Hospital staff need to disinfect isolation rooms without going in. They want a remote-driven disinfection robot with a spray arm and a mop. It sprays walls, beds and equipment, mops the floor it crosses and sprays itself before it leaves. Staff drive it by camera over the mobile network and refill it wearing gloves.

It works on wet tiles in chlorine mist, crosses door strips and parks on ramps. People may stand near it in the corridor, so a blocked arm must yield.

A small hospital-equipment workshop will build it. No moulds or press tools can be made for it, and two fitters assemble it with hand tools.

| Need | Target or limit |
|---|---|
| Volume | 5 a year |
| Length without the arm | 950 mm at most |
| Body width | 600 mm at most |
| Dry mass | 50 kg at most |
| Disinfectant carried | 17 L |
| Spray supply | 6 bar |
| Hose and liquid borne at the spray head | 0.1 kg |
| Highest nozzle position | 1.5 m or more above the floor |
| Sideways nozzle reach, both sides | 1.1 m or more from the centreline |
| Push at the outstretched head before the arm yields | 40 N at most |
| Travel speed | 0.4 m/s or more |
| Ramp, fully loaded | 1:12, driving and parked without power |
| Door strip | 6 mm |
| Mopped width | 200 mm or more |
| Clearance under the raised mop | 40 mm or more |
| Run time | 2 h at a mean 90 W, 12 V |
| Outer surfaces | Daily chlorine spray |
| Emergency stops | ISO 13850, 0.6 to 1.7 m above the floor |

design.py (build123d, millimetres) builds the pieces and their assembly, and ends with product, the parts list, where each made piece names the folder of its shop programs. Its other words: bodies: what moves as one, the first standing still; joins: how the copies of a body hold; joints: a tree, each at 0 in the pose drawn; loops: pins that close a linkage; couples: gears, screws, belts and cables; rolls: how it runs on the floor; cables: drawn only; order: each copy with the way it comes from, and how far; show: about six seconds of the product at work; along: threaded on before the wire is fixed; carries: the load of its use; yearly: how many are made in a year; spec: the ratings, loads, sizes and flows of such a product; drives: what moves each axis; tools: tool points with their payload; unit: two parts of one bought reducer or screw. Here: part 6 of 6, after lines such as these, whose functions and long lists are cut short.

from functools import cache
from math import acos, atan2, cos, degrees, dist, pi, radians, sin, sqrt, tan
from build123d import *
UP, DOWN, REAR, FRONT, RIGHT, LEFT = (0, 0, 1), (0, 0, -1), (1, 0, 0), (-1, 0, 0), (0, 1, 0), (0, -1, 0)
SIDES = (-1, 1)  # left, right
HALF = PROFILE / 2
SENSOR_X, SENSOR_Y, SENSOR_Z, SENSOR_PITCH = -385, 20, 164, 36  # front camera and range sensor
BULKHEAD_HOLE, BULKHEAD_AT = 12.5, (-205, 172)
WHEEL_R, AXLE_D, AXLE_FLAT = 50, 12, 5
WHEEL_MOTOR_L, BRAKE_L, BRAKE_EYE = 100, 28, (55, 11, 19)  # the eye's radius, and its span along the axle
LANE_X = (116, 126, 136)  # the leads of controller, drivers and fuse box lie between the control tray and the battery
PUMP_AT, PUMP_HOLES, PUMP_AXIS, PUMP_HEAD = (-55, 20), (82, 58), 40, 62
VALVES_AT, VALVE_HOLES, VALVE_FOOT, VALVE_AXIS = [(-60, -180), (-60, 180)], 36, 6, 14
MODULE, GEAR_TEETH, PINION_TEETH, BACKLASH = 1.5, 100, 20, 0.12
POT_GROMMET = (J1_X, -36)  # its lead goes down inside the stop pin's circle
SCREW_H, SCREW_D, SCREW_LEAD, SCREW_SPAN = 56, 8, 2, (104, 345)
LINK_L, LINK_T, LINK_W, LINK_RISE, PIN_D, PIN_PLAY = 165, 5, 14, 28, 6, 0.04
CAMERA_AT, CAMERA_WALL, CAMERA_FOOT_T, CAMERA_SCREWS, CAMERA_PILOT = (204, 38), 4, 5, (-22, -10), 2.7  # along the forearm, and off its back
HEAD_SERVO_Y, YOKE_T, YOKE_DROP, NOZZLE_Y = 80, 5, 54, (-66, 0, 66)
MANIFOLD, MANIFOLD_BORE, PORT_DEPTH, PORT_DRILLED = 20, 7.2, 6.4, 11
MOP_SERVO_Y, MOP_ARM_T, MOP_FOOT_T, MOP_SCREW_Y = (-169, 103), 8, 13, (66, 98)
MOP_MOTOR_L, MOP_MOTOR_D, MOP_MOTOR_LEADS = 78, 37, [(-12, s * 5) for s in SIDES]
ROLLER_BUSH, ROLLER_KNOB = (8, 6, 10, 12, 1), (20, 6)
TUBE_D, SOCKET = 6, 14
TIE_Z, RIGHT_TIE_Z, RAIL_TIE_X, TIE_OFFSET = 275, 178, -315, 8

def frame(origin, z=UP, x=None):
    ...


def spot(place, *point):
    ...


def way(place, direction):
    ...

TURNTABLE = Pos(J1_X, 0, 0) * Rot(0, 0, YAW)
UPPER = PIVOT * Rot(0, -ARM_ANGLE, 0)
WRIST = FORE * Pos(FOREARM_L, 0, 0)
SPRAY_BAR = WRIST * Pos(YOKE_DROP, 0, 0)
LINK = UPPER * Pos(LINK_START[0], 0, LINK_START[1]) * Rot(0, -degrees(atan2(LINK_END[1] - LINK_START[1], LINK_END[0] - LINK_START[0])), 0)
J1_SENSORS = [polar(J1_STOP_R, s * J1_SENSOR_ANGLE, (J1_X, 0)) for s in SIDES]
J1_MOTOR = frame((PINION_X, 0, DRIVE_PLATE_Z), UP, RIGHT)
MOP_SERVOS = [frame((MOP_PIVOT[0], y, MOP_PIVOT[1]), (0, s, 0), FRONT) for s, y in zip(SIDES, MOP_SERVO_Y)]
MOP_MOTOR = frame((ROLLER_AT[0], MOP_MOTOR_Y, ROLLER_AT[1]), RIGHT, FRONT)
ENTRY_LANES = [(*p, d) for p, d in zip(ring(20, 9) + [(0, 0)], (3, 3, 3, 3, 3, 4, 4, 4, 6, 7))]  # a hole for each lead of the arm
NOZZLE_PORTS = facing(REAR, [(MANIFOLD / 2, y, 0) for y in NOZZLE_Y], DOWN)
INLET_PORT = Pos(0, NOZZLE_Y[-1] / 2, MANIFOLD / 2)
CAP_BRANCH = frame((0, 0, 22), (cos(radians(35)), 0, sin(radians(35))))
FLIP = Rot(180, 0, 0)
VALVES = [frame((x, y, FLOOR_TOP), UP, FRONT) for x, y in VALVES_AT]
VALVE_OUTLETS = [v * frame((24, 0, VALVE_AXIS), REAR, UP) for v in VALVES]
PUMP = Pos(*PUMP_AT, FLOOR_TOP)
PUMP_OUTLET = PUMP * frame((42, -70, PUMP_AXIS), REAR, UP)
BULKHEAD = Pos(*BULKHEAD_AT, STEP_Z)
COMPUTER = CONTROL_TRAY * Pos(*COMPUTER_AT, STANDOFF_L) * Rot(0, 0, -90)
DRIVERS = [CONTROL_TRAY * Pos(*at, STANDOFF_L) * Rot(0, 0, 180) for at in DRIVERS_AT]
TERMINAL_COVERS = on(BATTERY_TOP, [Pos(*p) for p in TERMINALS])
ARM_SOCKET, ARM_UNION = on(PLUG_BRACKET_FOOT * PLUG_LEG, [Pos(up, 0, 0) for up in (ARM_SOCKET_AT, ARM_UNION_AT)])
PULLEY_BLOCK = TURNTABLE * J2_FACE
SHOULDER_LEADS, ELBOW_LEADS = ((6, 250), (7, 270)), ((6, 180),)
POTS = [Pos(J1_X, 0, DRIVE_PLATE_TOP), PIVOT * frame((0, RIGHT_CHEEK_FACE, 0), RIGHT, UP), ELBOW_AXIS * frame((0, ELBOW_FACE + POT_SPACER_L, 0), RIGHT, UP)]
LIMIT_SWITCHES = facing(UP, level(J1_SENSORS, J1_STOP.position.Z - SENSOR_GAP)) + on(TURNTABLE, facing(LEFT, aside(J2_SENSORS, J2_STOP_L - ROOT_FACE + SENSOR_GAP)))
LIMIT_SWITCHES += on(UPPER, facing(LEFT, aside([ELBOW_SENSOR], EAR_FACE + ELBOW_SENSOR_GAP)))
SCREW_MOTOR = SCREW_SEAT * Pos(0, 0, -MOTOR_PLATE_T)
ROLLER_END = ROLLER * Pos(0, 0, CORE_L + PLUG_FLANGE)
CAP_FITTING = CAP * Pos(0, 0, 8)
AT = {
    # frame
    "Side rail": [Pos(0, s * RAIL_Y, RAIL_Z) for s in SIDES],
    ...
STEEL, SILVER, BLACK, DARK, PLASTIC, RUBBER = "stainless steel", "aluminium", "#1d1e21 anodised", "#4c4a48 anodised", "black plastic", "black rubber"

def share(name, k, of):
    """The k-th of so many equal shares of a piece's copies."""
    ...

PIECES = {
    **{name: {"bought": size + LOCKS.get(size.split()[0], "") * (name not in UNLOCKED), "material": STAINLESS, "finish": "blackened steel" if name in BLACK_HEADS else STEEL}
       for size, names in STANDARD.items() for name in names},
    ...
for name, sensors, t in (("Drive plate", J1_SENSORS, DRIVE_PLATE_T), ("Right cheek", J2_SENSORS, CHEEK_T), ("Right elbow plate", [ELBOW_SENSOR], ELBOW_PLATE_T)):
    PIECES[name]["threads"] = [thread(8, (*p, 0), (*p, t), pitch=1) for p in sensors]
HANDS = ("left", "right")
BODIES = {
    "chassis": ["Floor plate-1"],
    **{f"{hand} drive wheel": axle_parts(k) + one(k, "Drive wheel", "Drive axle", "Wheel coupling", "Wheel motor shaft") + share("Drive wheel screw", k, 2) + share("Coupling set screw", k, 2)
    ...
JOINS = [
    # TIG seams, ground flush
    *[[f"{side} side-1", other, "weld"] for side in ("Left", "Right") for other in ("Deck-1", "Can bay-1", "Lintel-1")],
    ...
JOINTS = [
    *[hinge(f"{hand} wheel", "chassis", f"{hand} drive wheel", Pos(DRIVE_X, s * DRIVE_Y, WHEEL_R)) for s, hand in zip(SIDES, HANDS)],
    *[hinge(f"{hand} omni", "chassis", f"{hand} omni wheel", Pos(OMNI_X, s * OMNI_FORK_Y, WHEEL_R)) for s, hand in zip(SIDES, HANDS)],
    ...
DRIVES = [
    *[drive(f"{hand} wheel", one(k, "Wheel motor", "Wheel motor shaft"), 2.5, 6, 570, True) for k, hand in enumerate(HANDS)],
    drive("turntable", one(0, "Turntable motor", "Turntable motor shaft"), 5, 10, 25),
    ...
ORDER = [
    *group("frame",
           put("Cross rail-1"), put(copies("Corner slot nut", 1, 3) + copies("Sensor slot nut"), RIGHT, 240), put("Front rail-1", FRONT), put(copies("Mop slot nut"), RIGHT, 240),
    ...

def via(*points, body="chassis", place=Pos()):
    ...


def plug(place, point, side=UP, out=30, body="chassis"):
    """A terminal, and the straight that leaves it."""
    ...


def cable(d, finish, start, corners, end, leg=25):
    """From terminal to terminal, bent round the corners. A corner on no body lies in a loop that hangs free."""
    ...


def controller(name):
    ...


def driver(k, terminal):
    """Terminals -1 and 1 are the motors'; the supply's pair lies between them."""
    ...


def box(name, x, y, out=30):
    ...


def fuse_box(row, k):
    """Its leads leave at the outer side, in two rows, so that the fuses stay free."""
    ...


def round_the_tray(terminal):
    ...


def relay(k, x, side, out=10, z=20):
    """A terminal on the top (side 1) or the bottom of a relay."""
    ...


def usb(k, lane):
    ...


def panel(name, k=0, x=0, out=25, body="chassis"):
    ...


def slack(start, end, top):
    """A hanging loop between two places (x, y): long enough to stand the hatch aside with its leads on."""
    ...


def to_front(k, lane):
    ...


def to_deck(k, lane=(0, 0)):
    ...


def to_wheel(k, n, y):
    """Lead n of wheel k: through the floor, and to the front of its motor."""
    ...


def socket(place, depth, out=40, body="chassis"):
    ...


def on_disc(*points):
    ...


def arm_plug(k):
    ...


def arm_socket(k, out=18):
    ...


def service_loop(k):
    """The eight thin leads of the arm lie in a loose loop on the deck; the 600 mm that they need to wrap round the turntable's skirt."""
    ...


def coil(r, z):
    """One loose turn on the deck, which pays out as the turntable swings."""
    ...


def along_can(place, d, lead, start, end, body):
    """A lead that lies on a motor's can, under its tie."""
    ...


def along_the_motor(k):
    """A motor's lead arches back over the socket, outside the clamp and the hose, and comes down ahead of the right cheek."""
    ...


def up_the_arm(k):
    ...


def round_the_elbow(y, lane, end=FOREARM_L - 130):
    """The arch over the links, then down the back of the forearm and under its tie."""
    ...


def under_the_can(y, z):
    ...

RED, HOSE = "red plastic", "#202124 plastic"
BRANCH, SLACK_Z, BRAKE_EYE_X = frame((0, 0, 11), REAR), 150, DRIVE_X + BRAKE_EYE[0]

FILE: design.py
# Supply rails
#   battery, 12.8 V 20 Ah: 30 A fuse on the plus terminal, main switch, fuse box. The charge socket joins ahead of the switch, on 5 A and a diode.
#   drive rail, 12 V 25 A: fuse box, two stop relays in series, and back to the box's second feed; 20 A to each driver, 7.5 A to the servo converter,
#     7.5 A to the controller's pump and valve outputs. Every return ends on the box's ground bus; none is on the frame.
#   control rail, 12 V 3 A: fuse box to controller, relay coils, brakes and router. 5 V 2 A: the controller's converter to the computer, its cameras and the sensors
#   servo rail, 6 V 10 A: servo converter to the controller; a resettable 2 A fuse to each servo plug. The head's leads are 0.34 mm2.
# Drivers (10 A a channel, limited to the peaks below; an 8-core lead each carries PWM, direction, both currents and the enable; 2-core motor cables)
#   1: left and right wheel motor, 9 A     2: turntable motor 4 A, shoulder motor 2.2 A (16 N m)     3: elbow motor 5.3 A (760 N), mop motor 4 A
#   The turntable's, the shoulder's and the elbow's friction clutches slip at 12, 18 and 12 N m. Each potentiometer reads the arm behind its clutch, so a slip loses no position.
# Controller, one lead a plug: 2 wheel encoders, 2 brakes 0.25 A, 3 potentiometers, 5 limit switches, 4 servos, pump 3 A, 2 valves 0.4 A, 2 relays,
#   reset button, the brake release's switch, range sensor, computer (UART and 5 V)
#   Each servo has a pulse of its own, with its own sense, zero and gain, so the two of a pair follow each other.
# Stop: each button has two contacts, one in the coil circuit of each relay; the first also feeds the brakes. Either relay alone drops the drive rail.
#   A button or a missed watchdog pulse (0.3 s) also clears a hardware latch, which holds relays, driver enable and brakes off until the reset button is pressed and let go.
#   The latch sets only while both mirror contacts are closed. The rail is precharged through 10 ohms, and the controller reads it before the relays close.
# Brakes: an output of their own, so the robot stands braked while it sprays; 3 N m a wheel, where a ramp of 1:12 asks 1.4. The lever on the hatch frees both without power.
#   The worm gears and the lead screw (lead angle 5.2 degrees) hold the arm; head and mop may sink.
# A limit switch sees its stop pin over the last 6 degrees, where the controller creeps; the pin meets its buffer 2 degrees past the range.
#   The elbow's switch sees the ear over the last few degrees at each end; rubber meets before the metal stops do. A broken lead reads as a limit.
# Computer: USB to the front, rear and arm cameras, Ethernet to the router; coax from the router to the antenna. The range sensor slows the robot before an obstacle.
CABLES = [
    *[cable(5, finish, plug(cover, (-11, 0, 17), FRONT, 62 - 5 * k), [], round_the_tray(fuse_box(k, 5))) for k, (cover, finish) in enumerate(zip(TERMINAL_COVERS, (RUBBER, RED)))],
    *[cable(5, RED, fuse_box(k, 6), slack((212, 229 + 8 * k), (247, 229 + 8 * k), 300), panel("Main switch", x=8 * k - 4)) for k in range(2)],
    cable(5, RUBBER, fuse_box(1, 7), via((217, 222, 250)) + slack((217, 222), (252, 222), 250), panel("Charge socket")),
    *[cable(5, RED, plug(AT["Fuse box"][0], (15 * s, -38, 20), LEFT, 10), [], relay(k, 0, 1)) for k, s in enumerate(SIDES)],
    cable(5, RED, relay(0, 0, -1, 16, 30), [], relay(1, 0, -1, 16, 30)),
    *[cable(4, finish, round_the_tray(fuse_box(row, 2 + k)), [], driver(k, 0.5 * row - 0.25)) for k in range(3) for row, finish in enumerate((RUBBER, RED))],
    *[cable(5, RUBBER, round_the_tray(fuse_box(row, 1)), via((LANE_X[2], 40, 170 + 6 * row)), controller(name)) for row, name in enumerate(("control rail", "drive rail"))],
    cable(5, RUBBER, round_the_tray(fuse_box(0, 0)), via((LANE_X[2], -130, 185)), box("Servo converter", 14, 14, 45)),
    cable(5, RUBBER, box("Servo converter", 14, -14, 60), via((LANE_X[2], -150, 195)), controller("servo rail")),
    cable(3.5, RUBBER, round_the_tray(fuse_box(1, 0)), via((LANE_X[2], 70, 165)), box("Router", 28, 30)),
    *[cable(4, RUBBER, round_the_tray(relay(k, 0, -1, 26, 12)), via((LANE_X[2], 150, 170 + 6 * k)), controller(f"relay {k + 1}")) for k in range(2)],
    cable(4, RUBBER, controller("stop button 1"), via((LANE_X[1], -195, 270), (205, -195, 270)) + slack((205, -195), (245, -195), 300), panel("Stop button")),
    cable(3, RUBBER, controller("reset"), via((LANE_X[1], -188, 255), (200, -188, 255)) + slack((200, -188), (238, -180), 260), panel("Reset button", out=20)),
    cable(3, RUBBER, controller("brake release"), via((LANE_X[0], 108, 250), (243, 108, 250)) + slack((243, 108), (243, 60), 285), panel("Brake release", x=-4, out=14)),
    cable(4, RUBBER, controller("stop button 2"), to_front(3, (0, -5.5)) + via((-60, 225, 275)), panel("Stop button", 1, out=30)),
    *[cable(4, RUBBER, controller(f"driver {k + 1}"), [], plug(DRIVERS[k], (36.5, 0, 11), out=26)) for k in range(3)],
    cable(4, RUBBER, controller("computer"), [], plug(COMPUTER, (0, 24.5, 10), out=28)),
    cable(5, "#2f62b5 plastic", plug(COMPUTER, (54, 17, 9), REAR, 22), via((LANE_X[1], -161, 149), (LANE_X[1], -90, 168)), box("Router", 28, -30)),
    cable(4, RUBBER, usb(1, 178), via((178, -180, 230), (178, -110, 265), (243, -110, 265)) + slack((243, -80), (243, -20), 285), panel("Camera", out=20)),
    # front camera and range sensor
    *[cable(d, RUBBER, start, to_front(3, (5.5 * s, -1)) + under_the_can(100 + 2 * s, 0) + via(*[(x, SENSOR_Y + s * SENSOR_PITCH / 2, 122) for x in (-290, -349)]),
            panel(name, k, out=out))
      for s, d, start, name, k, out in ((-1, 4, usb(0, LANE_X[1]) + via((LANE_X[1], -150, 270)), "Camera", 1, 18), (1, 3, controller("range sensor"), "Range sensor", 0, 12))],
    cable(3, RUBBER, box("Router", 28, -10), via((LANE_X[2], -105, 250), (250, -105, 250)) + slack((250, -100), (250, -60), 285), panel("Antenna", out=20)),
    # wheels
    *[cable(5, RUBBER, driver(0, s), *to_wheel(k, 0, 60)) for k, s in enumerate(SIDES)],
    *[cable(4, RUBBER, controller(f"encoder {k + 1}"), *to_wheel(k, 1, 36)) for k in range(2)],
    *[cable(3, RUBBER, controller(f"brake {k + 1}"), *to_wheel(k, 2, 15)) for k in range(2)],
    # The release cable's sheath bears on the right brake's lever, and its wire pulls the left one.
    cable(5, HOSE, plug(AT["Brake release"][0], (0, -9.5, -18), LEFT), via((273, 100, 200), (273, 100, 75), (BRAKE_EYE_X, 65, WHEEL_R)),
          plug(AT["Wheel brake"][1], (BRAKE_EYE[0], 0, -BRAKE_EYE[1]), UP, 15), 45),
    cable(1.6, STEEL, plug(AT["Wheel brake"][1], (BRAKE_EYE[0], 0, -BRAKE_EYE[1]), DOWN, 10), [], plug(AT["Wheel brake"][0], (BRAKE_EYE[0], 0, -BRAKE_EYE[1]), DOWN, 10)),
    # turntable
    cable(5, RUBBER, driver(1, -1), [], plug(J1_MOTOR, (92, -18, -19), LEFT, 32)),
    cable(3, RUBBER, controller("turntable pot"), via((LANE_X[1], POT_GROMMET[1], 305), (*POT_GROMMET, 305)), plug(POTS[0], (0, -16, 5.5), LEFT, 20), 12),
    *[cable(3, RUBBER, controller(f"turntable limit {k + 1}"), via((LANE_X[0], J1_SENSORS[k][1], 291)), plug(LIMIT_SWITCHES[k], (0, 0, -34), DOWN, 11)) for k in range(2)],
    # from the body to the arm's plug
    *[cable(ENTRY_LANES[k][2], RUBBER, start, service_loop(k), arm_plug(k), 40) for k, start in enumerate(
        [controller(name) for name in ("shoulder pot", "shoulder limit 1", "shoulder limit 2", "elbow limit", "elbow pot", "servo 3", "servo 4")] + [usb(2, LANE_X[0])])],

    cable(7, RUBBER, driver(1, 1), to_front(2, (-3.8, 0)) + via((-35, 5, 290)) + to_deck(0, ENTRY_LANES[9]) + via((-75, -8, 450)) + coil(70, 407), arm_plug(9), 40),
    cable(6, RUBBER, driver(2, 1), to_front(2, (3.8, 0)) + via((-35, 15, 300)) + to_deck(0, ENTRY_LANES[8]) + via((-75, 4, 450)) + coil(66, 414), arm_plug(8), 40),
    # from the arm's socket on
    cable(7, RUBBER, arm_socket(9, 30), along_the_motor(1) + on_disc((-170, -53, 476)), plug(PULLEY_BLOCK, (80, 0, -1), UP, 40, "turntable"), 40),
    cable(6, RUBBER, arm_socket(8, 40), along_the_motor(0) + on_disc((-140, -5, 535)) + via((-85, -20, 600), body=None, place=TURNTABLE)
          + along_can(SCREW_MOTOR, 35, ELBOW_LEADS[0], -95, -16, "upper arm") + via((-16, 44, -20), body="upper arm", place=SCREW_MOTOR), plug(SCREW_MOTOR, (0, 17.5, -64), RIGHT, 22, "upper arm"), 40),
    cable(3, RUBBER, arm_socket(0), on_disc((12, 64, 498)), plug(POTS[1], (0, -16, 4), LEFT, 13, "turntable")),
    *[cable(3, RUBBER, arm_socket(k + 1), [], plug(LIMIT_SWITCHES[k + 2], (0, 0, -34), DOWN, 22, "turntable")) for k in range(2)],
    cable(3, RUBBER, arm_socket(3), up_the_arm(0) + via((335, 46, -3), body="upper arm", place=UPPER), plug(LIMIT_SWITCHES[4], (0, 0, -34), DOWN, 14, "upper arm"), 40),
    cable(3, RUBBER, arm_socket(4), up_the_arm(1) + via((335, 42, 8), (420, 45, 28), body="upper arm", place=UPPER), plug(POTS[2], (0, -16, 4), LEFT, 16, "upper arm"), 40),
    *[cable(4, RUBBER, arm_socket(k + 5), up_the_arm(k + 2) + round_the_elbow(31 + 4 * k, (4 * k - 2, HALF + 2.1)),
            plug(WRIST, (-10, s * (HEAD_SERVO_Y - 34), 0), FRONT, 25, "forearm") + via((-70, s * 30, 24), body="forearm", place=WRIST), 40) for k, s in enumerate(SIDES)],
    cable(4, RUBBER, arm_socket(7), up_the_arm(4) + round_the_elbow(39, (-6, HALF + 2.1), CAMERA_AT[0] - 75), panel("Camera", 2, body="forearm"), 40),
    # mop
    *[cable(2.5, finish, driver(2, -1 + 0.25 * s), to_front(3, (2 * s, 5)) + under_the_can(110 + 2 * s, 0) + via((-305, -120, 97 + 2 * s), (-312, -180, 97 + 2 * s), (-400, -180, 97 + 2 * s))
            + via((-430, -204, 80), body=None), plug(MOP_MOTOR, (*at, 4 - MOP_MOTOR_L), DOWN, 28, "left mop arm") + via((-440, -240, 18 + 2 * s), body="left mop arm"))
      for s, at, finish in zip(SIDES, MOP_MOTOR_LEADS, (RUBBER, RED))],
    *[cable(3, RUBBER, controller(f"servo {k + 1}"), to_front(0, (2 * s, 5.5)) + under_the_can(-110 + 2 * s, 0) + via((-330, 30 * s, 90)),
            plug(MOP_SERVOS[k], (20, 0, -38), DOWN, abs(MOP_SERVO_Y[k]) - 68)) for k, s in enumerate(SIDES)],
    # pump and valves
    cable(5, RUBBER, controller("pump"), to_front(0, (0, -4.5)) + via((-55, 110, 215)), plug(PUMP, (0, 60, PUMP_AXIS), RIGHT)),
    *[cable(4, RUBBER, controller(f"valve {k + 1}"), to_front(0, (4.5 * s, 0.5)), plug(VALVES[k], (-14, 0, 43), FRONT, 25)) for k, s in enumerate(SIDES)],
    # Hoses: can to pump, pump to both valves, left valve to the rear self-spray tube, right valve to the head. At 6 bar three nozzles take 0.55 L/min,
    # and the pump's bypass valve returns the rest to its inlet, so it runs steadily. These six are black PE tube for 10 bar, open from end to end
    cable(8, HOSE, socket(CAP_FITTING * CAP_BRANCH, 48 - SOCKET, 45), via((-115, -70, 560), (-95, 10, 500), (-128, 66, 455)) + to_deck(1)[::-1] + via((-128, -50, 260)),
          socket(PUMP * frame((-42, -70, PUMP_AXIS), FRONT), -SOCKET, 45), 30),
    cable(6, HOSE, socket(PUMP_OUTLET, 30 - SOCKET, 33), via((36, VALVES_AT[0][1], 148)), socket(VALVES[0] * frame((-24, 0, VALVE_AXIS), FRONT), -SOCKET, 42), 19),
    cable(6, HOSE, socket(PUMP_OUTLET * BRANCH, 6, 47), via((25, VALVES_AT[1][1], 205)), socket(VALVES[1] * frame((-24, 0, VALVE_AXIS), FRONT), -SOCKET, 75)),
    cable(6, HOSE, socket(VALVE_OUTLETS[0] * BRANCH, 6, 98), via((-100, BULKHEAD_AT[1], 230)), socket(BULKHEAD * FLIP, 22 - SOCKET, 94)),
    cable(6, HOSE, socket(VALVE_OUTLETS[1], 30 - SOCKET, 50), via((-150, 190, 200)) + to_deck(2)
          + via((-70, 185, 442), (10, 195, 424), (90, 150, 424), (175, 160, 412), (165, 235, 414), (20, 235, 426), (-5, 145, 440)), socket(ARM_UNION, 14 - SOCKET, 60, "turntable"), 45),
    cable(6, HOSE, socket(ARM_UNION * FLIP, 22 - SOCKET, 30, "turntable"), on_disc((-46, 70, 540)) + via((-40, 45, 620), body=None, place=TURNTABLE)
          + via((30, 32, 72), (160, 27, 57), (300, 22, 40), body="upper arm", place=UPPER) + round_the_elbow(25, (TIE_OFFSET, HALF + TUBE_D / 2))
          + via((-50, 135, 110), body=None, place=WRIST), socket(SPRAY_BAR * INLET_PORT, 30 - SOCKET, 90, "head"), 45),
]

product = {
    "name": "Hospital disinfection robot with spray arm and mop",
    "yearly": 5,
    "pieces": PIECES,
    "bodies": BODIES,
    "joins": JOINS,
    "joints": JOINTS,
    "loops": [{"between": ["links", "forearm"], "at": spot(LINK, LINK_L, 0, 0), "axis": way(LINK, LEFT)},
              {"between": ["roller", "right mop arm"], "at": spot(ROLLER_END, 0, 0, -ROLLER_BUSH[2] / 2), "axis": RIGHT}],
    "couples": [{"follows": "pinion", "drive": "turntable", "ratio": -GEAR_TEETH / PINION_TEETH, "between": ["Pinion-1", "Turntable gear-1"]},
                {"follows": "small pulley", "drive": "shoulder", "between": ["Small pulley-1", "Large pulley-1"], "belt": "Shoulder belt-1"},
                {"follows": "lead screw", "drive": "slider", "ratio": -360 / SCREW_LEAD, "between": ["Lead screw-1", "Lead nut-1"], "unit": True}],
    "drives": DRIVES,
    "tools": [{"on": "Manifold-1", "at": spot(SPRAY_BAR, MANIFOLD / 2, 0, 0), "payload_kg": 0.1}],
    "rolls": {"along": FRONT, "wheels": [*[[f"{hand} wheel", f"Drive wheel-{k + 1}"] for k, hand in enumerate(HANDS)],
                                         *[[f"{hand} omni", *share("Omni roller", k, 2)] for k, hand in enumerate(HANDS)]]},
    "carries": [{"on": ["Can tray-1"], "newtons": 170}],
    "cables": CABLES,
    "order": ORDER,
    "show": [{"move": {"elbow": 85, "shoulder": 15, "head tilt": -40}, "seconds": 1.3},
             {"move": {"turntable": 70, "head tilt": 30}, "seconds": 1.2},
             {"move": {"turntable": -110, "shoulder": -15, "elbow": 110, "head tilt": -60}, "seconds": 1.8},
             {"move": {"turntable": 0, "shoulder": 0, "elbow": 0, "head tilt": 0, "mop lift": 30}, "seconds": 1.3},
             {"move": {"mop lift": -5}, "seconds": 0.4},
             {"move": {"roll": -400, "mop roller": -900}, "seconds": 1.5, "steady": True}],  # the mop scrubs behind, against the travel, so that its drag lifts it
    "spec": {"grams": 36000, "volts": 12, "watts": 90, "run_hours": 2,
             "flows": [{"of": "water", "bar": 6, "in": spot(SPRAY_BAR * INLET_PORT, 0, 0, 12), "out": spot(SPRAY_BAR * NOZZLE_PORTS[1], 0, 0, 2), "bore": 3}]},
}
